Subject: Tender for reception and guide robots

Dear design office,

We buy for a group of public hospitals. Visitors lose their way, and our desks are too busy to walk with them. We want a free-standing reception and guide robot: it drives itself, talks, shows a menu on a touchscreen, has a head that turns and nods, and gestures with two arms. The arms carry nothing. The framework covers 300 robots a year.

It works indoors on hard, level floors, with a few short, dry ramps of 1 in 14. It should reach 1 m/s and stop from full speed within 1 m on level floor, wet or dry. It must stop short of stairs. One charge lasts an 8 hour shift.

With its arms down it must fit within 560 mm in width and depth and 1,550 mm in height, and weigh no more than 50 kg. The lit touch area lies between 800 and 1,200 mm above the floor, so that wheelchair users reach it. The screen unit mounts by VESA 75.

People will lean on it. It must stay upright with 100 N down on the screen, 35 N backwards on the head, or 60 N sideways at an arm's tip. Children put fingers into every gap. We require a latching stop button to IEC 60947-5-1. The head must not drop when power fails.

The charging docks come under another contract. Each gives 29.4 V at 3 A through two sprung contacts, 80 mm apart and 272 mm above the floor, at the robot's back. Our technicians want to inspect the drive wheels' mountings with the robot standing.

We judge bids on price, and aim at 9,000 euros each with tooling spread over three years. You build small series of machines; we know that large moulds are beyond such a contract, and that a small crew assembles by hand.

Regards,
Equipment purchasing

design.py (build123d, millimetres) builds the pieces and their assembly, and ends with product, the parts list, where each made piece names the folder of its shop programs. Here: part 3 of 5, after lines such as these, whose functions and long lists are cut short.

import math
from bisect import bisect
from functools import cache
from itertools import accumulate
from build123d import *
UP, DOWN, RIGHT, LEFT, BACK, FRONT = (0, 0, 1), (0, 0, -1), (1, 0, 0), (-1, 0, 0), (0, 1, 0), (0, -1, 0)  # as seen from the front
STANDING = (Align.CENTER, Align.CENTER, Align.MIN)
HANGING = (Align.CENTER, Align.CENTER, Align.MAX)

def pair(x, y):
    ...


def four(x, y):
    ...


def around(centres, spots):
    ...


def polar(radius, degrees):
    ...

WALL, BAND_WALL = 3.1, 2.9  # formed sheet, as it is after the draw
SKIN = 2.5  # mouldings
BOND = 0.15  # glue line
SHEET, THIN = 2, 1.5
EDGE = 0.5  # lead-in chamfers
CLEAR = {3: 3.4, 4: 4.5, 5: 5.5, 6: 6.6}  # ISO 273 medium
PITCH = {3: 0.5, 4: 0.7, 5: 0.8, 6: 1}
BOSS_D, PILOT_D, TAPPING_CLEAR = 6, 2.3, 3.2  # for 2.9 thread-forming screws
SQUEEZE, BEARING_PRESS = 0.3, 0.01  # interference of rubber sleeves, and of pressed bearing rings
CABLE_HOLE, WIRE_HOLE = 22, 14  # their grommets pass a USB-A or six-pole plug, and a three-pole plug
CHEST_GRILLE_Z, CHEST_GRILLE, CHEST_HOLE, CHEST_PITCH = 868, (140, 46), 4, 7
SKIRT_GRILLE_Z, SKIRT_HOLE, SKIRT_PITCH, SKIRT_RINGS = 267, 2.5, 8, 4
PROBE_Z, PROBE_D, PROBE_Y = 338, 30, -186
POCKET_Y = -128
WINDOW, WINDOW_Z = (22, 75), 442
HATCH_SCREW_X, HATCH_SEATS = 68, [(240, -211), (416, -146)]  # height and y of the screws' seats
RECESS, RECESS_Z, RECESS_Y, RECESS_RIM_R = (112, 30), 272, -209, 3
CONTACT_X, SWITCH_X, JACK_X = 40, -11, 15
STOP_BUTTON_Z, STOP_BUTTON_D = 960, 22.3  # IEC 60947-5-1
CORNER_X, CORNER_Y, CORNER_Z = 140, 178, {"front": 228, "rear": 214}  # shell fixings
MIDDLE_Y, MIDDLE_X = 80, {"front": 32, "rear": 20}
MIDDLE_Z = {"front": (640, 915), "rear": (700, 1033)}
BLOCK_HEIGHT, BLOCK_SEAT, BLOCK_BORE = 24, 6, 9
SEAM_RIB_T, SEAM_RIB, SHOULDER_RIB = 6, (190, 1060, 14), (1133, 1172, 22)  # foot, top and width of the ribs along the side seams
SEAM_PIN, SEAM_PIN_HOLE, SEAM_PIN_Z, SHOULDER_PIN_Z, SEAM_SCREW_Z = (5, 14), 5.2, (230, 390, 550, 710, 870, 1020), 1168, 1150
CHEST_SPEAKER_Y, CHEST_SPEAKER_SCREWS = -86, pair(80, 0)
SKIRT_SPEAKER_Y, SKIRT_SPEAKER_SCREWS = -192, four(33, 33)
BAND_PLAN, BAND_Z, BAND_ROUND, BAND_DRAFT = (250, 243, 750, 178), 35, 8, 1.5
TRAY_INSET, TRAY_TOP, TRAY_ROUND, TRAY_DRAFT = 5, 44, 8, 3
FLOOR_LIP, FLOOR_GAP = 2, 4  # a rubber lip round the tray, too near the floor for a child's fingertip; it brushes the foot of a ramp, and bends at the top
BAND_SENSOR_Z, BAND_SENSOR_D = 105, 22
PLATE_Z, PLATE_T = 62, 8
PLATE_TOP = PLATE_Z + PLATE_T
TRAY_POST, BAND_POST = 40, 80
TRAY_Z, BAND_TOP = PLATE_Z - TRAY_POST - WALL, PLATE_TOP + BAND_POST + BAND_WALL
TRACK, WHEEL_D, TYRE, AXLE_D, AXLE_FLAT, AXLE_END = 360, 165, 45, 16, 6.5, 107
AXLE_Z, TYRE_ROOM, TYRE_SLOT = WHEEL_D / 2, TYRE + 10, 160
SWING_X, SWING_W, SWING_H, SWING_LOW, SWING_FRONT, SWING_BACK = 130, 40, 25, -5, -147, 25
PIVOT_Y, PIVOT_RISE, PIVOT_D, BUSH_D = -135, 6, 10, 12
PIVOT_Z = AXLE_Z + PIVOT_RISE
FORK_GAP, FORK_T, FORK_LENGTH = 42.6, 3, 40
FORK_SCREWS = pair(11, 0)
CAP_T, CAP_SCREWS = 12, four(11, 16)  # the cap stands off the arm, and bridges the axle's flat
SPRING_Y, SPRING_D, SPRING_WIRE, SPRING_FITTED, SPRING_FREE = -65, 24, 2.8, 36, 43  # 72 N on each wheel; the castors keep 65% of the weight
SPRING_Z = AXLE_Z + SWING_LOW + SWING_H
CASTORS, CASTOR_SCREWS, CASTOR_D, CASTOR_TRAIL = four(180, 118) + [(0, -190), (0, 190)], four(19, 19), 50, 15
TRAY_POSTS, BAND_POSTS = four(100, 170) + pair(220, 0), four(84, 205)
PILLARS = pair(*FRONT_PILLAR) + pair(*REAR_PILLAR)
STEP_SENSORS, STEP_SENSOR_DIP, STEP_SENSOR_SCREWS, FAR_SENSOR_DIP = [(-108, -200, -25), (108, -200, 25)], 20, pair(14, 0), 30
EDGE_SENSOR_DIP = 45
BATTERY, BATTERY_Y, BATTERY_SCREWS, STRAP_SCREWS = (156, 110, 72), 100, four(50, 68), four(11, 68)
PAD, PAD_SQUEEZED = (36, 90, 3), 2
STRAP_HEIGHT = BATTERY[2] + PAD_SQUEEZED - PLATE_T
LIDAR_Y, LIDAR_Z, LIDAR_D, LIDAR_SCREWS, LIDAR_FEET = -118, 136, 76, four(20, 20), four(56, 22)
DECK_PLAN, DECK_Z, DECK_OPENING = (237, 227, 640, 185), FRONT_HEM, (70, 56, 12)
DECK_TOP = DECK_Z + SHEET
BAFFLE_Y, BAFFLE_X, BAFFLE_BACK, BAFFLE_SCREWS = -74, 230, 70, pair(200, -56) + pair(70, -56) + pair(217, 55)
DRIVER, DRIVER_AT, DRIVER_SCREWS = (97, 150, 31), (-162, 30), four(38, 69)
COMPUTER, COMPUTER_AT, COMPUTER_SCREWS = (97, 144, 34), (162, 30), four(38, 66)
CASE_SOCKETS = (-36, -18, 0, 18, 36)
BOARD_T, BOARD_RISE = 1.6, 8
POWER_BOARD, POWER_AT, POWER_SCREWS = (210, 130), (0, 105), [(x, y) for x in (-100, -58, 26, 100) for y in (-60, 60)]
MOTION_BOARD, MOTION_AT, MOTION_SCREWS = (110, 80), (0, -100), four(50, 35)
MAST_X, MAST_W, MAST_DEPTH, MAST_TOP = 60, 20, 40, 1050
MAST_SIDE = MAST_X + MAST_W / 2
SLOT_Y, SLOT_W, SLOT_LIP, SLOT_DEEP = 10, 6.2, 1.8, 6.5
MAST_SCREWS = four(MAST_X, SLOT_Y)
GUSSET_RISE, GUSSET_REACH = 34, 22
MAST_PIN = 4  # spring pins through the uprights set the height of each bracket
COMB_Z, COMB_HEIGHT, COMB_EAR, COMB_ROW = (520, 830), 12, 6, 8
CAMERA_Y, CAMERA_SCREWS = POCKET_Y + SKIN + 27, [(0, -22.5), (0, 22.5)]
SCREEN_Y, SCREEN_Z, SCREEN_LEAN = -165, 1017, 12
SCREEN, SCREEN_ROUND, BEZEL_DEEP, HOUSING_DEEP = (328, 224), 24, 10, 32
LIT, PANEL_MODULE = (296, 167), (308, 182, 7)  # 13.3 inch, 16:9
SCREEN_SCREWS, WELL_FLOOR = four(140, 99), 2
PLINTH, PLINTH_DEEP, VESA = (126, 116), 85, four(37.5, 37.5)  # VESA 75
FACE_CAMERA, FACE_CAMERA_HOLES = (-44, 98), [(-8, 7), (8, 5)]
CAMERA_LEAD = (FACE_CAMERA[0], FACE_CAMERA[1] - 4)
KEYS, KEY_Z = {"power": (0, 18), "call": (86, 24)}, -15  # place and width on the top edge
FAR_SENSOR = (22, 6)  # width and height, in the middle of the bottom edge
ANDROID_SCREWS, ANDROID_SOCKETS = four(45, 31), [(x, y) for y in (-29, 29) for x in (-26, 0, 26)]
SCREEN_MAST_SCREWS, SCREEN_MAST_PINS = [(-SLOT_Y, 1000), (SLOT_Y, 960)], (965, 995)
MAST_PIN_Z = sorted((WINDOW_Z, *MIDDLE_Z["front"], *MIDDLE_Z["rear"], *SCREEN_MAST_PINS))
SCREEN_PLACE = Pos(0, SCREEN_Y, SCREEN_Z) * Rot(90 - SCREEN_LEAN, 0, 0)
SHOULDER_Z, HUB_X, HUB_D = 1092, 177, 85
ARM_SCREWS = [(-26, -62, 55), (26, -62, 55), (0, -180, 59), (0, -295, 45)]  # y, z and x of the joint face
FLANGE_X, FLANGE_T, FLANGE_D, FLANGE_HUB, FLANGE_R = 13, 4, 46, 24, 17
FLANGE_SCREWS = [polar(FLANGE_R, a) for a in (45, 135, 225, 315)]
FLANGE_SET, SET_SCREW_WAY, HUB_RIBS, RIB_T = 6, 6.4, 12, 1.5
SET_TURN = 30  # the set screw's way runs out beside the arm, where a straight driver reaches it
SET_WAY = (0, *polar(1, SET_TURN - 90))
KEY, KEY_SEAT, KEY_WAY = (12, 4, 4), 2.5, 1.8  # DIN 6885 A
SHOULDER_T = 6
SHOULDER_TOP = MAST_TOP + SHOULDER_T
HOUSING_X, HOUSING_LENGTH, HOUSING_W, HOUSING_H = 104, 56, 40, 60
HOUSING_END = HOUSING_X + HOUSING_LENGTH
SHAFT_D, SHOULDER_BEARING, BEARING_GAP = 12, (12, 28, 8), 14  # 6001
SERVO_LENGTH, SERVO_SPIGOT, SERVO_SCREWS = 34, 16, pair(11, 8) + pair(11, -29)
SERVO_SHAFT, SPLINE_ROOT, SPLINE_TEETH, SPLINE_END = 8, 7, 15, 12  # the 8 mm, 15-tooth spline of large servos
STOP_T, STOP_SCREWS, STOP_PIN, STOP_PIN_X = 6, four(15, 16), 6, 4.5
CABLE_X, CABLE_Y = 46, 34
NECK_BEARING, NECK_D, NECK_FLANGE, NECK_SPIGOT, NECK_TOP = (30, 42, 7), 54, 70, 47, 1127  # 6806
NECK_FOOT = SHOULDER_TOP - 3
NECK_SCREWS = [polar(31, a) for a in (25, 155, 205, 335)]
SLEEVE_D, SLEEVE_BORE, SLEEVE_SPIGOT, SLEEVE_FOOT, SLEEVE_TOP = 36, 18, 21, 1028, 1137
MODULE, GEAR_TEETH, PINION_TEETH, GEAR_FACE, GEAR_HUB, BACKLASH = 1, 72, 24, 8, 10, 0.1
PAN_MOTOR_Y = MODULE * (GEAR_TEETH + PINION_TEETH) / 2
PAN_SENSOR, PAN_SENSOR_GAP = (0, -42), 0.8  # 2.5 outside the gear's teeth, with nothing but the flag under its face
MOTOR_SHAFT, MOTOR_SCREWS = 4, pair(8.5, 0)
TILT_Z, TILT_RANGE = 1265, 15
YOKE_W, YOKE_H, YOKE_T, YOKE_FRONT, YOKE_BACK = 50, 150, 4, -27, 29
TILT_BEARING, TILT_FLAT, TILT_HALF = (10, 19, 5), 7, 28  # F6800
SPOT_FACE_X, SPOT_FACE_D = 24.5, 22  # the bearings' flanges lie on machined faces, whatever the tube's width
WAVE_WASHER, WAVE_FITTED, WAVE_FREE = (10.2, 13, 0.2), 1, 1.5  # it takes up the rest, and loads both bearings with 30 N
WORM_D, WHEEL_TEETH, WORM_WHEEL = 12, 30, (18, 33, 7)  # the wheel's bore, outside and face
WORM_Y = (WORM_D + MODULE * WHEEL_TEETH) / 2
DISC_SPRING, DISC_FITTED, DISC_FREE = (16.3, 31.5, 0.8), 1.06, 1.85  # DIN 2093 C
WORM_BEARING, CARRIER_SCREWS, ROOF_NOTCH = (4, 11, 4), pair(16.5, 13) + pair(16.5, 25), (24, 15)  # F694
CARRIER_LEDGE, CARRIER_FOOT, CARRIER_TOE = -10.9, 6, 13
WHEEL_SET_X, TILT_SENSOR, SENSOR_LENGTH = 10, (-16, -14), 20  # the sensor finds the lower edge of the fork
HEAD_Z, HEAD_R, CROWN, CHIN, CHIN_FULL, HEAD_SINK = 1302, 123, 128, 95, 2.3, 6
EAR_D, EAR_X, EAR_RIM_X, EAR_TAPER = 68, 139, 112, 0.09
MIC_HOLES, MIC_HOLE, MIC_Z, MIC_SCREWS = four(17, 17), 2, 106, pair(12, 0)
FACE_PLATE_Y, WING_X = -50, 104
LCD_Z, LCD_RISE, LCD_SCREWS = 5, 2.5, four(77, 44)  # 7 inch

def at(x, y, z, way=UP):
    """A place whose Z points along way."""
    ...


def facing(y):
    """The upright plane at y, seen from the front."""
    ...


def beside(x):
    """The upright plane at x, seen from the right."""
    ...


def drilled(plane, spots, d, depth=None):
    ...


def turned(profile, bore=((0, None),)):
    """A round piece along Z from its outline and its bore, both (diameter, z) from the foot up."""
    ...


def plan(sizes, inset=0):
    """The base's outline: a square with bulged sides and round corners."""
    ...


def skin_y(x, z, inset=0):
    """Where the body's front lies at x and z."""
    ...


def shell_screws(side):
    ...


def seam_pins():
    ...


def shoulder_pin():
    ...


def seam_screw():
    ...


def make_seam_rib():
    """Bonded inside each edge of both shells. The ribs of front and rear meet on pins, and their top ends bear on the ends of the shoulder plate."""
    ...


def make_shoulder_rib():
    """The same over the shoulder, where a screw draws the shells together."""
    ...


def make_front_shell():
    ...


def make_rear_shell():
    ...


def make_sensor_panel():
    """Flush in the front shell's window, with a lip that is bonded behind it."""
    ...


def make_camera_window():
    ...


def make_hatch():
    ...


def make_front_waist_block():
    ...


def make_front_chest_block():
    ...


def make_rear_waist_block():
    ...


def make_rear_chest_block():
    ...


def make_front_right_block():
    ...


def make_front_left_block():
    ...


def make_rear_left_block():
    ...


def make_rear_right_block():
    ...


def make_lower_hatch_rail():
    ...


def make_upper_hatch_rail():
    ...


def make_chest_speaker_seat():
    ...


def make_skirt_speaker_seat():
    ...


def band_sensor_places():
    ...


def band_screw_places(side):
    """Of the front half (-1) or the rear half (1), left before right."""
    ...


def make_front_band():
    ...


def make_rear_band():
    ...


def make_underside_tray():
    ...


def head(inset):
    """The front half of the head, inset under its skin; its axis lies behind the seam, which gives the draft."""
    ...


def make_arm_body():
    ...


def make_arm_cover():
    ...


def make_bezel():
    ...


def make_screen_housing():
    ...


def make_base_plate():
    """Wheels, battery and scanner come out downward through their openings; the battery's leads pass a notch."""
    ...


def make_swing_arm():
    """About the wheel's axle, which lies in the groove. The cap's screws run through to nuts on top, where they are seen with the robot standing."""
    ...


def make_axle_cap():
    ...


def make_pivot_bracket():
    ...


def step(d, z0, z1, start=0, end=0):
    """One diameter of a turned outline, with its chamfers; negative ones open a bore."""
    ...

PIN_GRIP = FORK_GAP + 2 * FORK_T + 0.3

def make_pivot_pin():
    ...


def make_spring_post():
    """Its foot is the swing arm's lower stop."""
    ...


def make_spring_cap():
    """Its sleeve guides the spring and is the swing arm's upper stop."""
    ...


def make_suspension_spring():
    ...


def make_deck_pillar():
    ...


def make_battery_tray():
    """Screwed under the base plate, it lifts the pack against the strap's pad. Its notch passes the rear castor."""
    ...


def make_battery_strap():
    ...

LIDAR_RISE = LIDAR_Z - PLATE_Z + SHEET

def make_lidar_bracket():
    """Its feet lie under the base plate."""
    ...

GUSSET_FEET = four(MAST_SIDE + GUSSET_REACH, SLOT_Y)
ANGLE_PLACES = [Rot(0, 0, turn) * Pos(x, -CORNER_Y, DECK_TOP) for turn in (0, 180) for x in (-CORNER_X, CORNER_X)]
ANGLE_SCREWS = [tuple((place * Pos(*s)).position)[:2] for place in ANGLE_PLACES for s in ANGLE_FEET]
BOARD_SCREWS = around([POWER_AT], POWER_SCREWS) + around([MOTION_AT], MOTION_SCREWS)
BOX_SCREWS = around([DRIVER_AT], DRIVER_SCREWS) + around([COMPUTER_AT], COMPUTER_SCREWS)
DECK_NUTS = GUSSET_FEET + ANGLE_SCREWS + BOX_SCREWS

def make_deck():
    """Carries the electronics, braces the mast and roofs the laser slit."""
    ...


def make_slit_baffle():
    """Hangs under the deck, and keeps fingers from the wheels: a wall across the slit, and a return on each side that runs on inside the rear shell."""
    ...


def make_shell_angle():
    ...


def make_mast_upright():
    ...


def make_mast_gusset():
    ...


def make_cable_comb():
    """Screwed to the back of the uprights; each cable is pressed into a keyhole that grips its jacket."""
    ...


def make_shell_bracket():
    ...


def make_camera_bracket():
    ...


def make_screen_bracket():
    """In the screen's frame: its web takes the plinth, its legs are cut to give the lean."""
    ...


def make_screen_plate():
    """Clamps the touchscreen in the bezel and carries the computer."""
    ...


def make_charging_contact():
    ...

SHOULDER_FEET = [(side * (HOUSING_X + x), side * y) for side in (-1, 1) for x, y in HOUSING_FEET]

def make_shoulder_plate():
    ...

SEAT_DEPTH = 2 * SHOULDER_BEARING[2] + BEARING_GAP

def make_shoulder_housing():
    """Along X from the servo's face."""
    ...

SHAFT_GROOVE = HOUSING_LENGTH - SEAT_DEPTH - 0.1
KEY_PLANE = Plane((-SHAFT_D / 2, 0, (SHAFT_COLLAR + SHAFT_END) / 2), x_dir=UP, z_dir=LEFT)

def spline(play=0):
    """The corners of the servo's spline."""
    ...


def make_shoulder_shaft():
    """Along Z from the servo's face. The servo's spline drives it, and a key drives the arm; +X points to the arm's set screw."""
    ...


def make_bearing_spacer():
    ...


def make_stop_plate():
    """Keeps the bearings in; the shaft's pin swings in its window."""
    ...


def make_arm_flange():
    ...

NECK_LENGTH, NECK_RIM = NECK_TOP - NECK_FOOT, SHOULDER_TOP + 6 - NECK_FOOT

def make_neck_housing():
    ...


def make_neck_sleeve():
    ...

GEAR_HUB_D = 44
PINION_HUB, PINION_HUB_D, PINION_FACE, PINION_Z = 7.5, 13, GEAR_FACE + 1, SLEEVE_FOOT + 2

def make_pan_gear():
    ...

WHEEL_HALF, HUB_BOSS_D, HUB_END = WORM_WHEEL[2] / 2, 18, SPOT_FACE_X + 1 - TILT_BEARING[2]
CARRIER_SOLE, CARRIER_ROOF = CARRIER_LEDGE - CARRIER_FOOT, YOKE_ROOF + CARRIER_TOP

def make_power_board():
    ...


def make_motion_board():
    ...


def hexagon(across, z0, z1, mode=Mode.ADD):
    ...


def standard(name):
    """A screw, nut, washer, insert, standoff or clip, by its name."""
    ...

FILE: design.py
def bearing_rings(sizes, split, flange=0, balls=0):
    """Inner and outer ring; a row of balls that takes thrust is drawn as a rib of the inner one."""
    bore, outside, width = sizes
    rim = step(outside + (2 if outside > 12 else 1.5) * flange, 0, flange) + step(outside, flange, width, 0, 0.3) if flange else step(outside, 0, width, 0.3, 0.3)

    def race(play):
        d, half = split + 2 * play, balls / 2 + play
        return step(d, 0, width / 2 - half) + step(d + balls, width / 2 - half, width / 2 + half) + step(d, width / 2 + half, width) if balls else step(d, 0, width)

    return turned(race(0), step(bore, 0, width)), turned(rim, race(0.05))


def hex_post(size, length, stud):
    """A male-female standoff, standing on its shoulder."""
    with BuildPart() as post:
        hexagon({3: 5.5, 4: 7}[size], 0, length)
        Cylinder(size / 2, stud, align=HANGING)
        drilled(Plane.XY.offset(length), [(0, 0)], size, 10)
    return post.part


def spring_pin(d, length):
    # ISO 8752; it is 0.5 oversize when free, and is drawn as fitted
    with BuildPart() as pin:
        add(turned(step(d + 0.04, 0, length, 0.4, 0.4), step(0.6 * d, 0, length)))
        Box(d, 0.5, length, align=(Align.MIN, Align.CENTER, Align.MIN), mode=Mode.SUBTRACT)
    return pin.part


def spacer_ring(z0, z1):
    """It bears on a tilt bearing's inner ring only."""
    return turned(step(13, z0, z1), step(TILT_BEARING[0] + 0.1, z0, z1))


def disc_spring():
    """As fitted; its inner edge stands on the origin's plane."""
    bore, outside, t = DISC_SPRING
    return turned([(outside, DISC_FITTED - t), (outside, DISC_FITTED)], [(bore, 0), (bore, t)])


def wave_washer():
    """As fitted, with three waves."""
    bore, outside, t = WAVE_WASHER
    rims = [Edge.make_spline([(*polar(d / 2, a), (WAVE_FITTED - t) * (1 + math.cos(math.radians(3 * a))) / 2) for a in range(0, 360, 15)], periodic=True) for d in (bore, outside)]
    return Solid.extrude(Face.make_surface_from_curves(*rims), (0, 0, t))


def sensor_nut():
    with BuildPart() as nut:
        hexagon(7, 0, 2.5)
        Hole(2.5)
    return nut.part


def grommet(hole, plate):
    """Pushed into a hole up to its collar."""
    return turned(step(hole + SQUEEZE, -plate, 0, EDGE) + step(hole + 3, 0, 1.5, 0, EDGE), step(hole - 3, -plate, 1.5))


def deck_grommet():
    """Edges the deck's opening."""
    w, h, r = DECK_OPENING
    with BuildPart() as edging:
        block((w + SQUEEZE, h + SQUEEZE, SHEET), -SHEET, r + SQUEEZE / 2)
        block((w + 4, h + 4, 1.5), 0, r + 2)
        with BuildSketch():
            RectangleRounded(w - 3, h - 3, r - 1.5)
        extrude(amount=SHEET, both=True, mode=Mode.SUBTRACT)
    return edging.part


def floor_lip():
    """A strip bonded round the tray's wall, from just under the band down."""
    top = BAND_Z - 1
    inset = TRAY_INSET + (TRAY_TOP - top) * math.tan(math.radians(TRAY_DRAFT)) - BOND
    with BuildPart() as lip:
        for grow, mode in ((FLOOR_LIP, Mode.ADD), (0, Mode.SUBTRACT)):
            with BuildSketch(Plane.XY.offset(top)):
                add(plan(BAND_PLAN, inset - grow))
            extrude(amount=FLOOR_GAP - top, taper=TRAY_DRAFT, mode=mode)
    return lip.part


def slot_nut():
    """Its origin lies on the profile's face, Z outward, Y along the slot. Its sprung ball keeps it where it is pushed."""
    half = [(2.9, -0.6), (2.9, -SLOT_LIP), (5, -SLOT_LIP), (5, -3.5), (3.2, -5.3)]
    with BuildPart() as nut:
        with BuildSketch(facing(8)):
            Polygon(*half[::-1], *[(-x, z) for x, z in half], align=None)
        extrude(amount=13)
        Hole(2)
        with Locations((0, 5.5, 1.5 - SLOT_DEEP)):
            Sphere(1.5)
    return nut.part


def parallel_key():
    with BuildPart() as key:
        with BuildSketch():
            SlotOverall(*KEY[:2])
        extrude(amount=KEY[2])
    return key.part


def rocker_switch():
    with BuildPart() as switch:
        Box(21, 15, 2, align=STANDING)
        Box(19, 12.7, 11, align=HANGING)
        Box(19 + SQUEEZE, 5, 7, align=HANGING)  # sprung wings
        with Locations(*pair(3.5, 0)):
            Box(0.8, 4.8, 17.1, align=HANGING)
        with BuildSketch(Plane.XZ):
            Polygon((-8.3, 1), (8.3, 1), (8.3, 5.1), (-8.3, 3.1), align=None)
        extrude(amount=5, both=True)
    return switch.part


# ---------------------------------------------------------------- bought units

def block(size, z=0, radius=2, spots=((0, 0),)):
    """A rounded box that stands at z."""
    with BuildSketch(Plane.XY.offset(z), mode=Mode.PRIVATE) as outline:
        with Locations(*spots):
            RectangleRounded(size[0], size[1], radius)
    extrude(outline.sketch, size[2])


def d_shaft(d, z0, z1, flat_from):
    with BuildPart() as shaft:
        add(turned(step(d - 0.02, z0, z1, 0, 0.3)))
        with Locations((d / 2 - 0.5, 0, flat_from)):
            Box(d, d, 40, align=(Align.MIN, Align.CENTER, Align.MIN), mode=Mode.SUBTRACT)
    return shaft.part


def hub_motor():
    """Axle with stator, and wheel; Z points outward, X down."""
    end, half = AXLE_END - TRACK / 2, TYRE / 2
    with BuildPart() as stator:
        add(turned(step(AXLE_D - 0.04, end, -12, EDGE) + step(118, -12, 12) + step(AXLE_D - 0.04, 12, 18)))
        with Locations((AXLE_FLAT, 0, -half - 4)):
            Box(10, 20, 60, align=(Align.MIN, Align.CENTER, Align.MAX), mode=Mode.SUBTRACT)
    with BuildPart() as wheel:
        add(turned([(40, -half), (60, 3 - half), (124, 3 - half), (128, -half), (WHEEL_D, -half), (WHEEL_D, half), (128, half), (124, half - 3), (40, half - 1)]))
        fillet(wheel.edges().filter_by(GeomType.CIRCLE).group_by(SortBy.RADIUS)[-1], 10)
        add(turned(step(AXLE_D, -half, -12.05) + step(119, -12.05, 12.05) + step(AXLE_D, 12.05, 18.5)), mode=Mode.SUBTRACT)
    return stator.part, wheel.part


CASTOR_AXLE = CASTOR_D / 2 - PLATE_Z


def castor():
    """Plate, fork and wheel, hanging from the base plate."""
    with BuildPart() as plate:
        block((50, 50, 2.5), -2.5, 5)
        add(turned(step(36, -8, -2.5), step(8.1, -8, -2.5)))
        drilled(Plane.XY, CASTOR_SCREWS, CLEAR[5])
        drilled(Plane.XY.offset(-4), [(0, 0)], 16, 1.5)
    with BuildPart() as fork:
        add(turned(step(36, -11, -8.05) + step(8, -8.05, -5.45) + step(15.9, -5.45, -2.6)))
        for x in (-13, 11):
            with BuildSketch(beside(x)):
                Polygon((-11, -10), (CASTOR_TRAIL - 6, CASTOR_AXLE - 7), (CASTOR_TRAIL + 7, CASTOR_AXLE - 7), (CASTOR_TRAIL + 7, CASTOR_AXLE + 7), (11, -10), align=None)
            extrude(amount=2)
        with Locations(at(0, CASTOR_TRAIL, CASTOR_AXLE, RIGHT)):
            Cylinder(3, 28)
    return plate.part, fork.part, turned(step(CASTOR_D, -10.8, 10.8, 3, 3), step(6.1, -10.8, 10.8))


def servo():
    """Case, along X from the mounting face, and output, along Z from it."""
    with BuildPart() as case:
        with BuildSketch(Plane.YZ):
            with Locations((0, -11)):
                RectangleRounded(30, 48, 3)
        extrude(amount=-SERVO_LENGTH)
        with Locations((-20, 15, -14)):
            Box(12, 8, 6)
        add(at(0, 0, 0, RIGHT) * turned(step(SERVO_SPIGOT - 0.04, 0, 1.5, 0, 0.3)))
        drilled(Plane.YZ, SERVO_SCREWS, 3.2)
        drilled(Plane.YZ, [(0, 0)], SERVO_SHAFT + 0.04, 20)
    with BuildPart() as output:
        add(turned(step(SERVO_SHAFT, -20, 1.5)))
        with BuildSketch():
            Polygon(*spline(0.02), align=None)
        extrude(amount=SPLINE_END - 1)
    return case.part, output.part


MOTOR_LENGTH = 62


def gearmotor():
    """Case with its encoder, and shaft, which points along Z."""
    with BuildPart() as case:
        add(turned(step(22, -MOTOR_LENGTH, -52) + step(24.4, -52, -22) + step(25, -22, 0) + step(7, 0, 2.5)))
        drilled(Plane.XY, [(0, 0)], MOTOR_SHAFT + 0.04, 15)
        drilled(Plane.XY, MOTOR_SCREWS, 3, 6)
    return case.part, d_shaft(MOTOR_SHAFT, -15, 25, 4)


WORM_TURNS, WORM_HUB = 6, 7
WORM_HALF = WORM_TURNS * math.pi * MODULE / 2


def worm():
    """One start, right hand."""
    lead, tip, root = math.pi * MODULE, WORM_D / 2 + MODULE, WORM_D / 2 - 1.25 * MODULE

    def half(r):
        return 360 * (lead / 4 - (r - WORM_D / 2) * math.tan(math.radians(20))) / lead

    radii = [root + (tip - root) * k / 8 for k in range(9)]
    rise, fall = ([polar(r, way * half(r)) for r in radii] for way in (-1, 1))
    outline = Face(Wire([Edge.make_spline(rise), Edge.make_three_point_arc(rise[-1], (tip, 0), fall[-1]), Edge.make_spline(fall[::-1]),
                         Edge.make_three_point_arc(fall[0], (-root, 0), rise[0])]))
    with BuildPart() as part:
        half_turn = Solid.extrude_linear_with_rotation(outline, (0, 0, 0), (0, 0, lead / 2), 180)
        add([Pos(0, 0, k * lead / 2 - WORM_HALF) * Rot(0, 0, 180 * k) * half_turn for k in range(2 * WORM_TURNS)])
        add(turned(step(9.2, WORM_HALF, WORM_HALF + WORM_HUB)))
        drilled(Plane.XY.offset(WORM_HALF + WORM_HUB), [(0, 0)], MOTOR_SHAFT)
        drilled(beside(4.6), [(0, WORM_HALF + WORM_HUB / 2)], 3, 4.6)
    return part.part


def tooth_gap(z):
    """The gap that the worm sweeps in its wheel, z from the wheel's middle; it lies on +X."""
    lead, pitch_r, slope = math.pi * MODULE, MODULE * WHEEL_TEETH / 2, math.tan(math.radians(20))
    deepest = math.sqrt((WORM_D / 2 + 1.25 * MODULE) ** 2 - z ** 2)

    def thread_at(h, way):
        """Along the worm, to a flank of its thread, h from its axis towards the wheel."""
        return way * (lead / 4 + BACKLASH / 2 - (math.hypot(h, z) - WORM_D / 2) * slope) + lead * math.atan2(z, h) / (2 * math.pi)

    def contact(h, way):
        """Radius and angle of the point of the wheel that meets that flank."""
        depth = h - WORM_D / 2
        aside = -depth * 0.002 / (thread_at(h + 0.001, way) - thread_at(h - 0.001, way))
        return math.hypot(pitch_r - depth, aside), math.degrees(math.atan2(aside, pitch_r - depth) - (aside - thread_at(h, way)) / pitch_r)

    flanks = [[contact(deepest + (4.2 - deepest) * k / 5, way) for k in range(6)] for way in (-1, 1)]
    rise, fall = ([(*polar(r, a), z) for r, a in [(WORM_Y - deepest - 0.05, flank[0][1]), *flank]] for flank in flanks)
    return Wire([Edge.make_spline(rise[1:]), Edge.make_line(rise[-1], fall[-1]), Edge.make_spline(fall[:0:-1]), *Wire.make_polygon([fall[1], fall[0], rise[0], rise[1]], close=False).edges()])


def worm_wheel():
    """Throated, so that its teeth meet the worm along a line. A tooth stands on +X."""
    bore, outside, face = WORM_WHEEL
    gap = Solid.make_loft([tooth_gap(z * (face / 2 + 0.1)) for z in (-1, -0.5, 0, 0.5, 1)])
    with BuildPart() as wheel:
        add(turned(step(outside, -face / 2, face / 2), step(bore, -face / 2, face / 2)))
        Torus(WORM_Y, WORM_D / 2 - MODULE, mode=Mode.SUBTRACT)
        add([Rot(0, 0, 360 * (k + 0.5) / WHEEL_TEETH) * gap for k in range(WHEEL_TEETH)], mode=Mode.SUBTRACT)
    return wheel.part


def battery():
    with BuildPart() as pack:
        Box(*BATTERY, align=STANDING)
        fillet(pack.edges(), 4)
    return pack.part


def lidar():
    with BuildPart() as scanner:
        add(turned(step(LIDAR_D, 0, 19, 1, 1) + step(LIDAR_D - 8, 19, 21) + step(LIDAR_D - 4, 21, 41, 0, 2)))
        drilled(Plane.XY, LIDAR_SCREWS, 3, 6)
    return scanner.part


def band_sensor():
    """In a rubber sleeve that is pushed into the band up to its collar."""
    return turned(step(BAND_SENSOR_D + SQUEEZE, -20, 0, EDGE) + step(25, 0, 1.5, 0, EDGE))


def edge_sensor():
    """The same, with a sunk window that looks down at the floor."""
    with BuildPart() as sensor:
        add(band_sensor())
        drilled(Pos(0, 0, 1.5) * Rot(EDGE_SENSOR_DIP, 0, 0), [(0, 0)], 10, 5.5)
    return sensor.part


def step_sensor():
    """Hangs under the deck, above the scanner's plane; its slanted window faces -Y."""
    with BuildPart() as sensor:
        with BuildSketch(Plane.YZ):
            Polygon((-8, 0), (8 * math.tan(math.radians(STEP_SENSOR_DIP)) - 8, -8), (8, -8), (8, 0), align=None)
        extrude(amount=10, both=True)
        block((36, 13, 2), -2)
        drilled(Plane.XY, STEP_SENSOR_SCREWS, CLEAR[3])
    return sensor.part


def flanged_box(size, screws):
    """A finned case with a flange at each end and its sockets on top."""
    with BuildPart() as case:
        block((size[0], size[1], 2), 0, 3)
        block((size[0], size[1] - 26, size[2] - 5), 0, 3)
        block((2.5, size[1] - 54, size[2]), 0, 1, [(x, 10) for x in range(-40, 41, 10)])
        block((14, 9, size[2]), 0, 1, [(x, 22 - size[1] / 2) for x in CASE_SOCKETS])
        drilled(Plane.XY, screws, CLEAR[4])
    return case.part


def depth_camera():
    with BuildPart() as camera:
        with BuildSketch():
            SlotOverall(90, 25, rotation=90)
        extrude(amount=25)
        drilled(Plane.XY, CAMERA_SCREWS, 3, 6)
    return camera.part

def skirt_probe():
    """In a sleeve that is cut to the skirt's slope."""
    with BuildPart() as probe:
        add(turned(step(PROBE_D + SQUEEZE, -22, 20, EDGE)))
        Cylinder(PROBE_D / 2 - 1.5, 20, align=STANDING, mode=Mode.SUBTRACT)
        split(bisect_by=Plane((0, 0, 8), z_dir=(0, 0.38, 0.92)), keep=Keep.BOTTOM)
    return probe.part


def speaker(size, radius, screws):
    """A closed box behind its flange, which faces +Z."""
    with BuildPart() as box:
        block((size[0], size[1], 2), -2, radius)
        with BuildSketch():
            RectangleRounded(min(size[0], 2 * screws[-1][0] + (8 if len(screws) > 2 else -10)), size[1] - 12, size[1] / 2 - 6.5)
        extrude(amount=-size[2])
        drilled(Plane.XY, screws, TAPPING_CLEAR)
    return box.part


def touchscreen():
    with BuildPart() as panel:
        block(PANEL_MODULE, -SKIN - PANEL_MODULE[2], 1)
        block((LIT[0] - 0.6, LIT[1] - 0.6, SKIN), -SKIN, 2)
    return panel.part


def face_camera():
    with BuildPart() as camera:
        block((34, 10, 5), -SKIN - 5, 1)
        for x, d in FACE_CAMERA_HOLES:
            with Locations((x, 0, -SKIN)):
                Cylinder(d / 2 - 0.2, SKIN - 0.5, align=STANDING)
    return camera.part


def edge_foot(width):
    """Sits in a notch in the screen's edge, which the bezel closes. Z outward, Y towards the back."""
    block((width - 4, 7.4, 5), -4, 0.3, [(0, -1.2)])
    block((width, 6.6, 3.25), -6.3, 0.3)


def edge_key(width, height):
    with BuildPart() as key:
        block((width, 9, height), 0.1, 4.4)
        fillet(key.faces().sort_by(Axis.Z)[-1].edges(), min(height - 0.5, 4))
        edge_foot(width)
    return key.part


def far_step_sensor():
    """Its window is slanted by the dip and the screen's lean."""
    width, height = FAR_SENSOR
    with BuildPart() as sensor:
        block((width, 9, height), 0.1, 1)
        split(bisect_by=Plane((0, -4.5, 1), z_dir=(0, *polar(1, 180 - FAR_SENSOR_DIP - SCREEN_LEAN))), keep=Keep.BOTTOM)
        edge_foot(width)
    return sensor.part


def android_board():
    with BuildPart() as board:
        block((100, 72, BOARD_T), 0, 3)
        block((40, 40, 14), 0, 1)
        block((14, 9, 9), 0, 1, ANDROID_SOCKETS)
        drilled(Plane.XY, ANDROID_SCREWS, 3.2)
    return board.part


def face_display():
    with BuildPart() as display:
        block((165, 100, 5.5), LCD_RISE, 2)
        block((7, 7, LCD_RISE), 0, 2, LCD_SCREWS)
        drilled(Plane.XY, LCD_SCREWS, 3, 5)
    return display.part


def microphone_ring():
    # The foam ducts are drawn as the shell squeezes them, by a third
    with BuildPart() as ring:
        with Locations(*MIC_HOLES[:2]):
            Cylinder(4, CROWN - MIC_Z, align=STANDING)
        add(Pos(0, 0, -MIC_Z) * head(SKIN + 0.1), mode=Mode.INTERSECT)
        mirror(about=Plane.XZ)
        add(turned(step(60, 0, 6)))
        drilled(Plane.XY.offset(CROWN - MIC_Z), MIC_HOLES, 4, CROWN - MIC_Z - 6)
        drilled(Plane.XY, MIC_SCREWS, 3, 5)
    return ring.part


# ---------------------------------------------------------------- the product

STANDARD = {
    "Castor screw": "ISO7380 M5x10", "Mast foot screw": "ISO4762 M5x20", "Mast top screw": "ISO4762 M5x20", "Pillar screw": "ISO7380 M6x16", "Pillar foot screw": "ISO7380 M6x20",
    "Spring post screw": "ISO7380 M6x20", "Spring cap screw": "ISO7380 M6x25", "Axle cap screw": "ISO4762 M6x45", "Axle nut": "ISO4032 M6", "Pivot bracket screw": "ISO7380 M5x10",
    "Pivot clip": "DIN6799 8", "Battery screw": "ISO7380 M4x8", "Strap screw": "ISO7380 M4x8", "Lidar screw": "ISO7380 M3x6", "Lidar bracket screw": "ISO7380 M4x8",
    "Tray screw": "ISO7380 M4x10", "Band screw": "ISO7380 M4x10", "Baffle screw": "ISO7380 M4x6",
    "Gusset screw": "ISO7380 M4x6", "Angle screw": "ISO7380 M4x6", "Box screw": "ISO4762 M4x6", "Board standoff": "STANDOFF M3x10", "Board screw": "ISO7380 M3x6",
    "Slot screw": "ISO7380 M4x8", "Camera screw": "ISO7380 M3x6", "Front insert": "INSERT M4x6", "Front shell screw": "ISO4762 M4x8", "Rear shell screw": "ISO4762 M4x10",
    "Rail insert": "INSERT M4x6", "Hatch screw": "ISO7380 M4x8", "Speaker screw": "TAPPING 2.9x9.5", "Contact washer": "ISO7089 M6", "Contact nut": "ISO4032 M6",
    "Socket nut": "ISO4035 M8x1", "Screen insert": "INSERT M4x6", "Screen mount screw": "ISO4762 M4x8", "Screen screw": "TAPPING 2.9x9.5",
    "Computer standoff": "STANDOFF M3x8", "Computer screw": "ISO7380 M3x6", "Housing screw": "ISO4762 M5x16", "Servo screw": "ISO4762 M3x40",
    "Stop plate screw": "ISO7380 M3x12", "Shaft clip": "DIN6799 8", "Comb screw": "ISO7380 M4x12",
    "Flange set screw": "ISO4026 M6x8", "Flange screw": "ISO7380 M4x10", "Arm insert": "INSERT M4x6", "Arm screw": "TAPPING 2.9x9.5",
    "Neck screw": "ISO4762 M4x12", "Pan motor screw": "ISO7380 M3x10", "Gear set screw": "ISO4026 M4x8", "Pinion set screw": "ISO4026 M3x5",
    "Carrier screw": "ISO4762 M3x8", "Dish screw": "ISO7380 M3x8", "Collar screw": "ISO7380 M3x6", "Yoke screw": "ISO4762 M4x10", "Tilt motor screw": "ISO7380 M3x8",
    "Worm set screw": "ISO4026 M3x3", "Wheel set screw": "ISO4026 M4x5", "Tilt screw": "ISO4762 M4x10", "Fork screw": "ISO7380 M3x6", "Display screw": "ISO7380 M3x6",
    "Microphone screw": "ISO7380 M3x6", "Ear insert": "INSERT M4x6", "Ear screw": "ISO4762 M4x8", "Face screw": "TAPPING 2.9x9.5", "Head screw": "ISO4762 M3x8",
    "Deck nut": "CLINCH M4", "Rear shell nut": "CLINCH M4", "Head plate nut": "CLINCH M3", "Step sensor nut": "CLINCH M3", "Step sensor screw": "ISO7380 M3x6",
    "Seam insert": "INSERT M4x6", "Seam screw": "ISO4762 M4x12", "Flag screw": "ISO7380 M3x6", "Clutch nut": "ISO4035 M16x1.5"}


def on(plane, spots, part):
    """Copies of a part, or of the standard part of that name, that stand on a plane."""
    place = plane.location if isinstance(plane, Plane) else plane
    return [place * Pos(*spot) * (standard(STANDARD[part]) if isinstance(part, str) else part) for spot in spots]


def above(z):
    return Plane.XY.offset(z)


def under(plane, spots, part):
    """The same, from the other side of the plane."""
    return on(plane, spots, Rot(180, 0, 0) * (standard(STANDARD[part]) if isinstance(part, str) else part))


def each(places, copies):
    return [place * copy for place in places for copy in (copies if isinstance(copies, list) else [copies])]


def names(piece, first=1, last=None):
    return [f"{piece}-{k}" for k in range(first, (last or first) + 1)]


def share(piece, count, k):
    """The k-th set of count copies."""
    return names(piece, count * (k - 1) + 1, count * k)


def put(copies, way=UP, travel=40, **more):
    return {"put": names(copies) if isinstance(copies, str) and copies[0] != "@" else [copies] if isinstance(copies, str) else copies, "from": list(way), "travel": travel, **more}


def group(name, first, *steps):
    return {"group": name, "steps": [{"put": names(first) if isinstance(first, str) else first}, *steps]}


def thread(d, start, end, male=False, pitch=None):
    return {"male": male, "d": d, "pitch": pitch or PITCH[d], "from": list(start), "to": list(end)}


def tappings(spots, d, z0, z1):
    return [thread(d, (x, y, z0), (x, y, z1)) for x, y in spots]


def cable(d, *corners):
    """Corners are (x, y, z), with their body if it isn't the frame; each is rounded to 3.5 diameters where the runs allow."""
    line = [(c[3] if len(c) > 3 else "frame", Vector(c[:3])) for c in corners]
    runs = [b - a for (_, a), (_, b) in zip(line, line[1:])]
    marks = [(*line[0], runs[0])]
    for (owner, corner), before, after in zip(line[1:], runs, runs[1:]):
        back = min(3.5 * d * math.tan(math.radians(before.get_angle(after)) / 2) + 1, 0.95 * (corner - marks[-1][1]).length, 0.7 * after.length)
        marks += [(owner, corner - before.normalized() * back, before), (owner, corner + after.normalized() * back, after)]
    marks.append((*line[-1], runs[-1]))
    return {"d": d, "finish": "black rubber", "through": [[owner, [round(v, 1) for v in point], [round(v, 3) for v in way.normalized()]] for owner, point, way in marks]}


def made(name, material, finish, **more):
    return {name: {"folder": name.lower().replace(" ", "_"), "material": material, "finish": finish, **more}}


def bought(name, what, finish, grams, **more):
    return {name: {"bought": what, "finish": finish, "grams": grams, **more}}


if __name__ == "__main__":
    HERE, O = Location(), [(0, 0)]
    TURNED = Rot(0, 0, 180)
    SIDES = [TURNED, HERE]
    SWINGS = [Pos(x, 0, AXLE_Z) for x in (-SWING_X, SWING_X)]
    WHEELS = each(SIDES, Plane((TRACK / 2, 0, AXLE_Z), x_dir=DOWN, z_dir=RIGHT).location)
    PIVOTS = [at(side * (SWING_X + FORK_GAP / 2 + FORK_T), PIVOT_Y, PIVOT_Z, (side, 0, 0)) for side in (-1, 1)]
    SPRINGS = pair(SWING_X, SPRING_Y)
    SENSORS = [Pos(x, y, DECK_Z) * Rot(0, 0, turn) for x, y, turn in STEP_SENSORS]
    BAND_SEATS = [p.location for p in band_sensor_places()]
    BAND_SCREWS = [p.location for side in (-1, 1) for p in band_screw_places(side)]
    RIBS = [Pos(0, y, 0) * side * Plane.XZ.location for front in (-SEAM_RIB_T, 0) for y, side in ((front, TURNED), (front + SEAM_RIB_T, HERE))]
    SEAM_PINS = [at(side * x, -SEAM_RIB_T, z, BACK) for side in (-1, 1) for x, z in [*seam_pins(), shoulder_pin()]]
    SEAM_SEATS = [at(x, 0, z, BACK) for x, z in pair(*seam_screw())]
    BRACKETS = [Pos(0, 0, z) * (TURNED if side == "rear" else HERE) for side in MIDDLE_Z for z in MIDDLE_Z[side]]
    LEVELS = [DECK_TOP + GUSSET_RISE, WINDOW_Z, *MIDDLE_Z["front"], *MIDDLE_Z["rear"]]
    SLOT_SPOTS = sorted([s for z in LEVELS for s in pair(SLOT_Y, z)] + SCREEN_MAST_SCREWS, key=lambda s: s[1])
    SLOTS = [Plane((side * MAST_SIDE, y, z), x_dir=BACK, z_dir=(side, 0, 0)).location for side in (-1, 1) for y, z in SLOT_SPOTS]
    COMB_SLOTS = [Plane((x, MAST_DEPTH / 2, z), x_dir=RIGHT, z_dir=BACK).location for z in COMB_Z for x in (-MAST_X, MAST_X)]
    FRONT_SEATS = [at(x, -(CORNER_Y if z == CORNER_Z["front"] else MIDDLE_Y), z, BACK) for x, z in shell_screws("front")]
    REAR_SEATS = [at(x, BLOCK_SEAT + (CORNER_Y if z == CORNER_Z["rear"] else MIDDLE_Y), z, BACK) for x, z in shell_screws("rear")]
    HATCH_PLACES = [at(x, -y, z, BACK) for z, y in HATCH_SEATS for x in (-HATCH_SCREW_X, HATCH_SCREW_X)]
    RECESS_PLACE = TURNED * Pos(0, 0, RECESS_Z) * facing(RECESS_Y).location
    STOP_PLACE = at(0, -skin_y(0, STOP_BUTTON_Z), STOP_BUTTON_Z, BACK)
    CAMERA_PLACE = Pos(0, 0, WINDOW_Z) * facing(CAMERA_Y).location
    SPEAKERS = [Pos(0, 0, z) * facing(y).location for y, z in ((CHEST_SPEAKER_Y, CHEST_GRILLE_Z), (SKIRT_SPEAKER_Y, SKIRT_GRILLE_Z))]
    PLATE_FACE = SCREEN_PLACE * Pos(0, 0, -SKIN - PANEL_MODULE[2])
    HOUSINGS = each(SIDES, Pos(HOUSING_X, 0, SHOULDER_Z))
    SHAFTS = each(HOUSINGS, Plane((0, 0, 0), x_dir=DOWN, z_dir=RIGHT).location)
    STOPS = [Pos(x, 0, SHOULDER_Z) * Plane.YZ.location for x in (-HOUSING_END - STOP_T, HOUSING_END)]
    HUBS = each(SIDES, Pos(HUB_X, 0, SHOULDER_Z))
    KEYED = each(SHAFTS, Rot(0, 0, SET_TURN))
    FLANGES = each(HUBS, Plane((0, 0, 0), x_dir=-Vector(SET_WAY), z_dir=RIGHT).location)
    SHOULDER_SEATS = [(0, 0, HOUSING_LENGTH - SEAT_DEPTH), (0, 0, HOUSING_LENGTH - SHOULDER_BEARING[2])]
    NECK_SEATS = [(0, 0, NECK_FOOT), (0, 0, NECK_TOP - NECK_BEARING[2])]
    PAN_MOTOR = Pos(0, PAN_MOTOR_Y, SHOULDER_TOP) * Rot(180, 0, 0)
    PINION_TURN = 180 / PINION_TEETH
    PINION = Pos(0, PAN_MOTOR_Y, PINION_Z) * Rot(0, 0, PINION_TURN)
    TILT = Pos(0, 0, TILT_Z)
    TILT_AXIS = TILT * Plane((0, 0, 0), x_dir=UP, z_dir=RIGHT).location
    TILT_SEATS = each([TILT], [at(side * (SPOT_FACE_X + 1), 0, 0, (-side, 0, 0)) for side in (-1, 1)])
    TILT_GAP, DISC_SEAT, FLAG_Z = TILT_HALF - SPOT_FACE_X - 1, -WHEEL_HALF - SHEET, SLEEVE_FOOT + GEAR_HUB - THIN
    TILT_MOTOR = TILT * Pos(0, WORM_Y, CARRIER_ROOF) * Rot(180, 0, 0)
    WORM_SEATS = each([TILT], [at(0, WORM_Y, CARRIER_LEDGE + 1, DOWN), at(0, WORM_Y, CARRIER_SOLE - 1)])
    WORM_TURN = 270
    WORM = TILT * Pos(0, WORM_Y, 0) * Rot(0, 0, WORM_TURN)
    HEAD = Pos(0, 0, HEAD_Z)
    PLATE_BACK = HEAD * facing(FACE_PLATE_Y + SHEET).location
    EARS = each(SIDES, HEAD * at(EAR_RIM_X, 0, 0, RIGHT))

    stator, wheel = hub_motor()
    castor_plate, castor_fork, castor_wheel = castor()
    servo_case, servo_output = servo()
    motor_case, motor_shaft = gearmotor()
    shoulder_inner, shoulder_outer = bearing_rings(SHOULDER_BEARING, 17.1)
    neck_inner, neck_outer = bearing_rings(NECK_BEARING, 34)
    tilt_inner, tilt_outer = bearing_rings(TILT_BEARING, 13, 1, 2)
    worm_inner, worm_outer = bearing_rings(WORM_BEARING, 6.4, 1)
    bush = turned(step(BUSH_D + 0.03, -12, 0, EDGE) + step(18, 0, 1), step(PIVOT_D + 0.02, -12, 1))
    barrel_sensor = turned(step(5, 0, SENSOR_LENGTH))

    assembly = Compound(children=[
        Pos(0, 0, PLATE_Z) * make_base_plate(),  # Base plate-1
        *on(above(PLATE_Z), CASTORS, castor_plate),  # Castor plate
        *on(above(PLATE_Z), CASTORS, castor_fork),  # Castor fork
        *on(above(CASTOR_D / 2), around(CASTORS, [(0, CASTOR_TRAIL)]), Rot(0, 90, 0) * castor_wheel),  # Castor wheel
        *under(above(PLATE_Z - 2.5), around(CASTORS, CASTOR_SCREWS), "Castor screw"),  # Castor screw
        *each(WHEELS, stator),  # Hub motor stator
        *each(WHEELS, wheel),  # Hub motor wheel
        *each(SWINGS, make_swing_arm()),  # Swing arm
        *each(SWINGS, Pos(0, 0, -AXLE_FLAT - CAP_T) * make_axle_cap()),  # Axle cap
        *each(SWINGS, under(above(-AXLE_FLAT - CAP_T), CAP_SCREWS, "Axle cap screw")),  # Axle cap screw
        *each(SWINGS, on(above(SWING_LOW + SWING_H), CAP_SCREWS, "Axle nut")),  # Axle nut
        *each(SWINGS, [at(side * SWING_W / 2, PIVOT_Y, PIVOT_RISE, (side, 0, 0)) * bush for side in (-1, 1)]),  # Pivot bush
        *on(above(PLATE_TOP), pair(SWING_X, PIVOT_Y), make_pivot_bracket()),  # Pivot bracket
        *on(above(PLATE_TOP + FORK_T), around(pair(SWING_X, PIVOT_Y), FORK_SCREWS), "Pivot bracket screw"),  # Pivot bracket screw
        *each(PIVOTS, make_pivot_pin()),  # Pivot pin
        *[Pos(side * (SWING_X + FORK_GAP / 2 + FORK_T - PIN_GRIP) - (side > 0), PIVOT_Y, PIVOT_Z) * Plane((0, 0, 0), x_dir=DOWN, z_dir=RIGHT).location * standard(STANDARD["Pivot clip"]) for side in (-1, 1)],  # Pivot clip
        *on(above(PLATE_TOP), SPRINGS, make_spring_post()),  # Spring post
        *under(above(PLATE_Z), SPRINGS, "Spring post screw"),  # Spring post screw
        *on(above(SPRING_Z), SPRINGS, make_suspension_spring()),  # Suspension spring
        *on(above(SPRING_Z + SPRING_FITTED), SPRINGS, make_spring_cap()),  # Spring cap
        *on(above(SPRING_Z + SPRING_FITTED + 4), SPRINGS, "Spring cap screw"),  # Spring cap screw
        Pos(0, BATTERY_Y, PLATE_Z - THIN) * make_battery_tray(),  # Battery tray-1
        Pos(0, BATTERY_Y, PLATE_Z) * battery(),  # Battery-1
        *under(Pos(0, BATTERY_Y, PLATE_Z - THIN), BATTERY_SCREWS, "Battery screw"),  # Battery screw
        Pos(0, BATTERY_Y, PLATE_TOP) * make_battery_strap(),  # Battery strap-1
        Pos(0, BATTERY_Y, PLATE_TOP + STRAP_HEIGHT) * Box(*PAD, align=HANGING),  # Battery pad-1
        *on(Pos(0, BATTERY_Y, PLATE_TOP + THIN), STRAP_SCREWS, "Strap screw"),  # Strap screw
        Pos(0, LIDAR_Y, LIDAR_Z - LIDAR_RISE) * make_lidar_bracket(),  # Lidar bracket-1
        Pos(0, LIDAR_Y, LIDAR_Z) * lidar(),  # Laser scanner-1
        *under(Pos(0, LIDAR_Y, LIDAR_Z - SHEET), LIDAR_SCREWS, "Lidar screw"),  # Lidar screw
        *under(Pos(0, LIDAR_Y, LIDAR_Z - LIDAR_RISE), LIDAR_FEET, "Lidar bracket screw"),  # Lidar bracket screw
        *under(Pos(0, LIDAR_Y, LIDAR_Z - SHEET), O, grommet(CABLE_HOLE, SHEET)),  # Bracket grommet
        *under(above(PLATE_Z), TRAY_POSTS, hex_post(4, TRAY_POST, 6)),  # Tray post
        HERE * make_underside_tray(),  # Underside tray-1
        *under(above(TRAY_Z), TRAY_POSTS, "Tray screw"),  # Tray screw
        HERE * floor_lip(),  # Floor lip-1
        *on(above(PLATE_TOP), BAND_POSTS, hex_post(4, BAND_POST, 6)),  # Band post
        HERE * make_front_band(),  # Front band-1
        HERE * make_rear_band(),  # Rear band-1
        *each(BAND_SCREWS, on(HERE, O, "Band screw")),  # Band screw
        *each(BAND_SEATS[:2], band_sensor()),  # Rear probe
        *each(BAND_SEATS[2:4], edge_sensor()),  # Floor edge sensor
        BAND_SEATS[4] * band_sensor(),  # Dock receiver-1
        *on(above(PLATE_TOP), PILLARS, make_deck_pillar()),  # Deck pillar
        *under(above(PLATE_Z), PILLARS, "Pillar foot screw"),  # Pillar foot screw
        *on(above(DECK_TOP), PILLARS, "Pillar screw"),  # Pillar screw
        Pos(0, 0, DECK_Z) * make_deck(),  # Deck-1
        Pos(0, 0, DECK_TOP) * deck_grommet(),  # Deck grommet-1
        *under(above(DECK_Z), DECK_NUTS, "Deck nut"),  # Deck nut
        *on(above(DECK_TOP), BAFFLE_SCREWS, "Deck nut"),  # Deck nut
        Pos(0, 0, DECK_Z) * make_slit_baffle(),  # Slit baffle-1
        *under(above(DECK_Z - THIN), BAFFLE_SCREWS, "Baffle screw"),  # Baffle screw
        *each(SENSORS, step_sensor()),  # Step sensor
        *each(SENSORS, on(above(SHEET), STEP_SENSOR_SCREWS, "Step sensor nut")),  # Step sensor nut
        *each(SENSORS, under(above(-2), STEP_SENSOR_SCREWS, "Step sensor screw")),  # Step sensor screw
        *each(SENSORS, on(above(SHEET), O, grommet(WIRE_HOLE, SHEET))),  # Sensor grommet
        *on(above(DECK_Z), BOARD_SCREWS, "Board standoff"),  # Board standoff
        Pos(*POWER_AT, DECK_TOP + BOARD_RISE) * make_power_board(),  # Power board-1
        Pos(*MOTION_AT, DECK_TOP + BOARD_RISE) * make_motion_board(),  # Motion board-1
        *on(above(DECK_TOP + BOARD_RISE + BOARD_T), BOARD_SCREWS, "Board screw"),  # Board screw
        Pos(*DRIVER_AT, DECK_TOP) * flanged_box(DRIVER, DRIVER_SCREWS),  # Wheel driver-1
        Pos(*COMPUTER_AT, DECK_TOP) * flanged_box(COMPUTER, COMPUTER_SCREWS),  # Navigation computer-1
        *on(above(DECK_TOP + 2), BOX_SCREWS, "Box screw"),  # Box screw
        *each(ANGLE_PLACES, make_shell_angle()),  # Shell angle
        *on(above(DECK_TOP + SHEET), ANGLE_SCREWS, "Angle screw"),  # Angle screw

        *on(above(PLATE_TOP), pair(MAST_X, 0), make_mast_upright()),  # Mast upright
        *under(above(PLATE_Z), MAST_SCREWS, "Mast foot screw"),  # Mast foot screw
        *each(SIDES, Pos(MAST_SIDE, 0, DECK_TOP) * make_mast_gusset()),  # Mast gusset
        *on(above(DECK_TOP + SHEET), GUSSET_FEET, "Gusset screw"),  # Gusset screw
        *each(SLOTS, slot_nut()),  # Slot nut
        *each(SLOTS, on(above(SHEET), O, "Slot screw")),  # Slot screw
        *each([at(side * (MAST_SIDE + SHEET), 0, z, (-side, 0, 0)) for side in (-1, 1) for z in MAST_PIN_Z], spring_pin(MAST_PIN, 24)),  # Mast pin
        *[Pos(0, 0, z) * make_cable_comb() for z in COMB_Z],  # Cable comb
        *each(COMB_SLOTS, slot_nut()),  # Slot nut
        *each(COMB_SLOTS, on(above(COMB_EAR), O, "Comb screw")),  # Comb screw
        *each(BRACKETS, make_shell_bracket()),  # Shell bracket
        *each(REAR_SEATS, under(above(-BLOCK_SEAT - SHEET), O, "Rear shell nut")),  # Rear shell nut
        Pos(0, 0, WINDOW_Z) * make_camera_bracket(),  # Camera bracket-1
        CAMERA_PLACE * depth_camera(),  # Depth camera-1
        *under(CAMERA_PLACE * Pos(0, 0, -SHEET), CAMERA_SCREWS, "Camera screw"),  # Camera screw
        *under(CAMERA_PLACE * Pos(0, 0, -SHEET), O, grommet(CABLE_HOLE, SHEET)),  # Bracket grommet
        SCREEN_PLACE * make_screen_bracket(),  # Screen bracket-1
        Pos(0, 0, MAST_TOP) * make_shoulder_plate(),  # Shoulder plate-1
        *on(above(SHOULDER_TOP), MAST_SCREWS, "Mast top screw"),  # Mast top screw
        *on(above(SHOULDER_TOP), four(CABLE_X, CABLE_Y), grommet(CABLE_HOLE, SHOULDER_T)),  # Shoulder grommet

        HERE * make_front_shell(),  # Front shell-1
        HERE * make_sensor_panel(),  # Sensor panel-1
        Pos(0, 0, WINDOW_Z) * facing(POCKET_Y).location * make_camera_window(),  # Camera window-1
        Pos(0, 0, PROBE_Z) * facing(PROBE_Y).location * skirt_probe(),  # Front probe-1
        HERE * make_front_left_block(),  # Front left block-1
        HERE * make_front_right_block(),  # Front right block-1
        HERE * make_front_waist_block(),  # Front waist block-1
        HERE * make_front_chest_block(),  # Front chest block-1
        *each(FRONT_SEATS, on(HERE, O, "Front insert")),  # Front insert
        *each(FRONT_SEATS, on(above(SHEET), O, "Front shell screw")),  # Front shell screw
        HERE * make_chest_speaker_seat(),  # Chest speaker seat-1
        HERE * make_skirt_speaker_seat(),  # Skirt speaker seat-1
        SPEAKERS[0] * speaker((172, 56, 26), 27, CHEST_SPEAKER_SCREWS),  # Chest speaker-1
        SPEAKERS[1] * speaker((86, 86, 30), 14, SKIRT_SPEAKER_SCREWS),  # Skirt speaker-1
        *under(SPEAKERS[0] * Pos(0, 0, -2), CHEST_SPEAKER_SCREWS, "Speaker screw"),  # Speaker screw
        *under(SPEAKERS[1] * Pos(0, 0, -2), SKIRT_SPEAKER_SCREWS, "Speaker screw"),  # Speaker screw

        TURNED * make_rear_shell(),  # Rear shell-1
        TURNED * make_rear_left_block(),  # Rear left block-1
        TURNED * make_rear_right_block(),  # Rear right block-1
        TURNED * make_rear_waist_block(),  # Rear waist block-1
        TURNED * make_rear_chest_block(),  # Rear chest block-1
        *each(REAR_SEATS, on(HERE, O, "Rear shell screw")),  # Rear shell screw
        *each(RIBS, make_seam_rib()),  # Seam rib
        *each(RIBS, make_shoulder_rib()),  # Shoulder rib
        *each(SEAM_PINS, turned(step(SEAM_PIN[0], 0, SEAM_PIN[1], 0.8, 0.8))),  # Seam pin
        *each(SEAM_SEATS, on(HERE, O, "Seam insert")),  # Seam insert
        *each(SEAM_SEATS, on(above(SEAM_RIB_T), O, "Seam screw")),  # Seam screw
        STOP_PLACE * turned(step(21, -46, -14) + step(22, -14, 0) + step(29, 0, 8) + step(18, 8, 13) + step(40, 13, 23, 1, 4)),  # Stop button-1
        STOP_PLACE * turned(step(29, -WALL - 5.1, -WALL - 0.1), step(22, -WALL - 5.1, -WALL - 0.1)),  # Stop button nut-1
        TURNED * make_lower_hatch_rail(),  # Lower hatch rail-1
        TURNED * make_upper_hatch_rail(),  # Upper hatch rail-1
        *each(HATCH_PLACES, on(above(-SKIN), O, "Rail insert")),  # Rail insert
        TURNED * make_hatch(),  # Hatch-1
        *each(HATCH_PLACES, on(HERE, O, "Hatch screw")),  # Hatch screw
        *on(RECESS_PLACE, pair(CONTACT_X, 0), make_charging_contact()),  # Charging contact
        *under(RECESS_PLACE * Pos(0, 0, -SKIN), pair(CONTACT_X, 0), "Contact washer"),  # Contact washer
        *under(RECESS_PLACE * Pos(0, 0, -SKIN - 1.6), pair(CONTACT_X, 0), "Contact nut"),  # Contact nut
        RECESS_PLACE * Pos(SWITCH_X, 0) * rocker_switch(),  # Main switch-1
        RECESS_PLACE * Pos(JACK_X, 0) * turned(step(6.5, -13, -8) + step(8, -8, 0) + step(10, 0, 2), step(0, -13, -7) + step(5.6, -7, 2)),  # Charging socket-1
        *under(RECESS_PLACE * Pos(0, 0, -SKIN), [(JACK_X, 0)], "Socket nut"),  # Socket nut

        SCREEN_PLACE * make_bezel(),  # Bezel-1
        SCREEN_PLACE * touchscreen(),  # Touchscreen-1
        SCREEN_PLACE * Pos(FACE_CAMERA) * face_camera(),  # Face camera-1
        PLATE_FACE * Pos(0, 0, -THIN) * make_screen_plate(),  # Screen plate-1
        *under(PLATE_FACE * Pos(0, 0, -THIN), [CAMERA_LEAD], grommet(WIRE_HOLE, THIN)),  # Screen grommet
        *under(PLATE_FACE, ANDROID_SCREWS, "Computer standoff"),  # Computer standoff
        *under(PLATE_FACE * Pos(0, 0, -8), O, android_board()),  # Interaction computer
        *under(PLATE_FACE * Pos(0, 0, -8 - BOARD_T), ANDROID_SCREWS, "Computer screw"),  # Computer screw
        SCREEN_PLACE * make_screen_housing(),  # Screen housing-1
        *under(PLATE_FACE * Pos(0, 0, -THIN - WELL_FLOOR), SCREEN_SCREWS, "Screen screw"),  # Screen screw
        *under(SCREEN_PLACE * Pos(0, 0, -PLINTH_DEEP), VESA, "Screen insert"),  # Screen insert
        *under(SCREEN_PLACE * Pos(0, 0, -PLINTH_DEEP - SHEET), VESA, "Screen mount screw"),  # Screen mount screw
        SCREEN_PLACE * Pos(KEYS["power"][0], SCREEN[1] / 2, KEY_Z) * Rot(-90, 0, 0) * edge_key(KEYS["power"][1], 4),  # Power key-1
        SCREEN_PLACE * Pos(KEYS["call"][0], SCREEN[1] / 2, KEY_Z) * Rot(-90, 0, 0) * edge_key(KEYS["call"][1], 12),  # Call button-1
        SCREEN_PLACE * TURNED * Pos(0, SCREEN[1] / 2, KEY_Z) * Rot(-90, 0, 0) * far_step_sensor(),  # Far step sensor-1

        *each(HOUSINGS, make_shoulder_housing()),  # Shoulder housing
        *under(above(MAST_TOP), SHOULDER_FEET, "Housing screw"),  # Housing screw
        *each(HOUSINGS, servo_case),  # Shoulder servo
        *each(KEYED, servo_output),  # Servo output
        *each(HOUSINGS, under(beside(-SERVO_LENGTH), SERVO_SCREWS, "Servo screw")),  # Servo screw
        *each(KEYED, make_shoulder_shaft()),  # Shoulder shaft
        *each(SHAFTS, on(HERE, SHOULDER_SEATS, shoulder_inner)),  # Shoulder bearing inner

        *each(SHAFTS, on(HERE, SHOULDER_SEATS, shoulder_outer)),  # Shoulder bearing outer
        *each(SHAFTS, Pos(0, 0, SHOULDER_SEATS[0][2] + SHOULDER_BEARING[2]) * make_bearing_spacer()),  # Bearing spacer
        *each(SHAFTS, on(above(SHAFT_GROOVE - 1), O, "Shaft clip")),  # Shaft clip
        *each(SHAFTS, Plane((-7, 0, HOUSING_LENGTH + STOP_PIN_X), x_dir=UP, z_dir=RIGHT).location * spring_pin(STOP_PIN, 22)),  # Shoulder stop pin
        *each(KEYED, on(KEY_PLANE.offset(-KEY_SEAT), O, parallel_key())),  # Shaft key
        *each(STOPS, make_stop_plate()),  # Stop plate
        *each(HOUSINGS, on(beside(HOUSING_LENGTH + STOP_T), STOP_SCREWS, "Stop plate screw")),  # Stop plate screw
        *each(FLANGES, make_arm_flange()),  # Arm flange
        *each(FLANGES, on(at(1 - SHAFT_D / 2 - 8, 0, FLANGE_SET, LEFT), O, "Flange set screw")),  # Flange set screw
        *each(FLANGES, on(above(FLANGE_X + FLANGE_T), FLANGE_SCREWS, "Flange screw")),  # Flange screw
        *each(FLANGES, on(above(FLANGE_X), FLANGE_SCREWS, "Arm insert")),  # Arm insert
        *each(HUBS, make_arm_body()),  # Arm body
        *each(HUBS, make_arm_cover()),  # Arm cover
        *each(HUBS, [at(x - SKIN, y, z, LEFT) * standard(STANDARD["Arm screw"]) for y, z, x in ARM_SCREWS]),  # Arm screw

        Pos(0, 0, NECK_FOOT) * make_neck_housing(),  # Neck housing-1
        *on(above(NECK_FOOT + NECK_RIM), NECK_SCREWS, "Neck screw"),  # Neck screw
        Pos(*PAN_SENSOR, FLAG_Z + THIN + PAN_SENSOR_GAP) * barrel_sensor,  # Home sensor-1
        TILT * at(TILT_HALF - 1, *TILT_SENSOR, LEFT) * barrel_sensor,  # Home sensor-2
        Pos(*PAN_SENSOR, SHOULDER_TOP) * sensor_nut(),  # Sensor nut-1
        TILT * at(YOKE_W / 2 - YOKE_T, *TILT_SENSOR, LEFT) * sensor_nut(),  # Sensor nut-2
        *on(HERE, NECK_SEATS, neck_inner),  # Neck bearing inner
        *on(HERE, NECK_SEATS, neck_outer),  # Neck bearing outer
        Pos(0, 0, SLEEVE_FOOT) * make_neck_sleeve(),  # Neck sleeve-1
        Pos(0, 0, SLEEVE_FOOT) * make_pan_gear(),  # Pan gear-1
        *on(at(GEAR_HUB_D / 2, 0, SLEEVE_FOOT + GEAR_HUB / 2, RIGHT), O, "Gear set screw"),  # Gear set screw
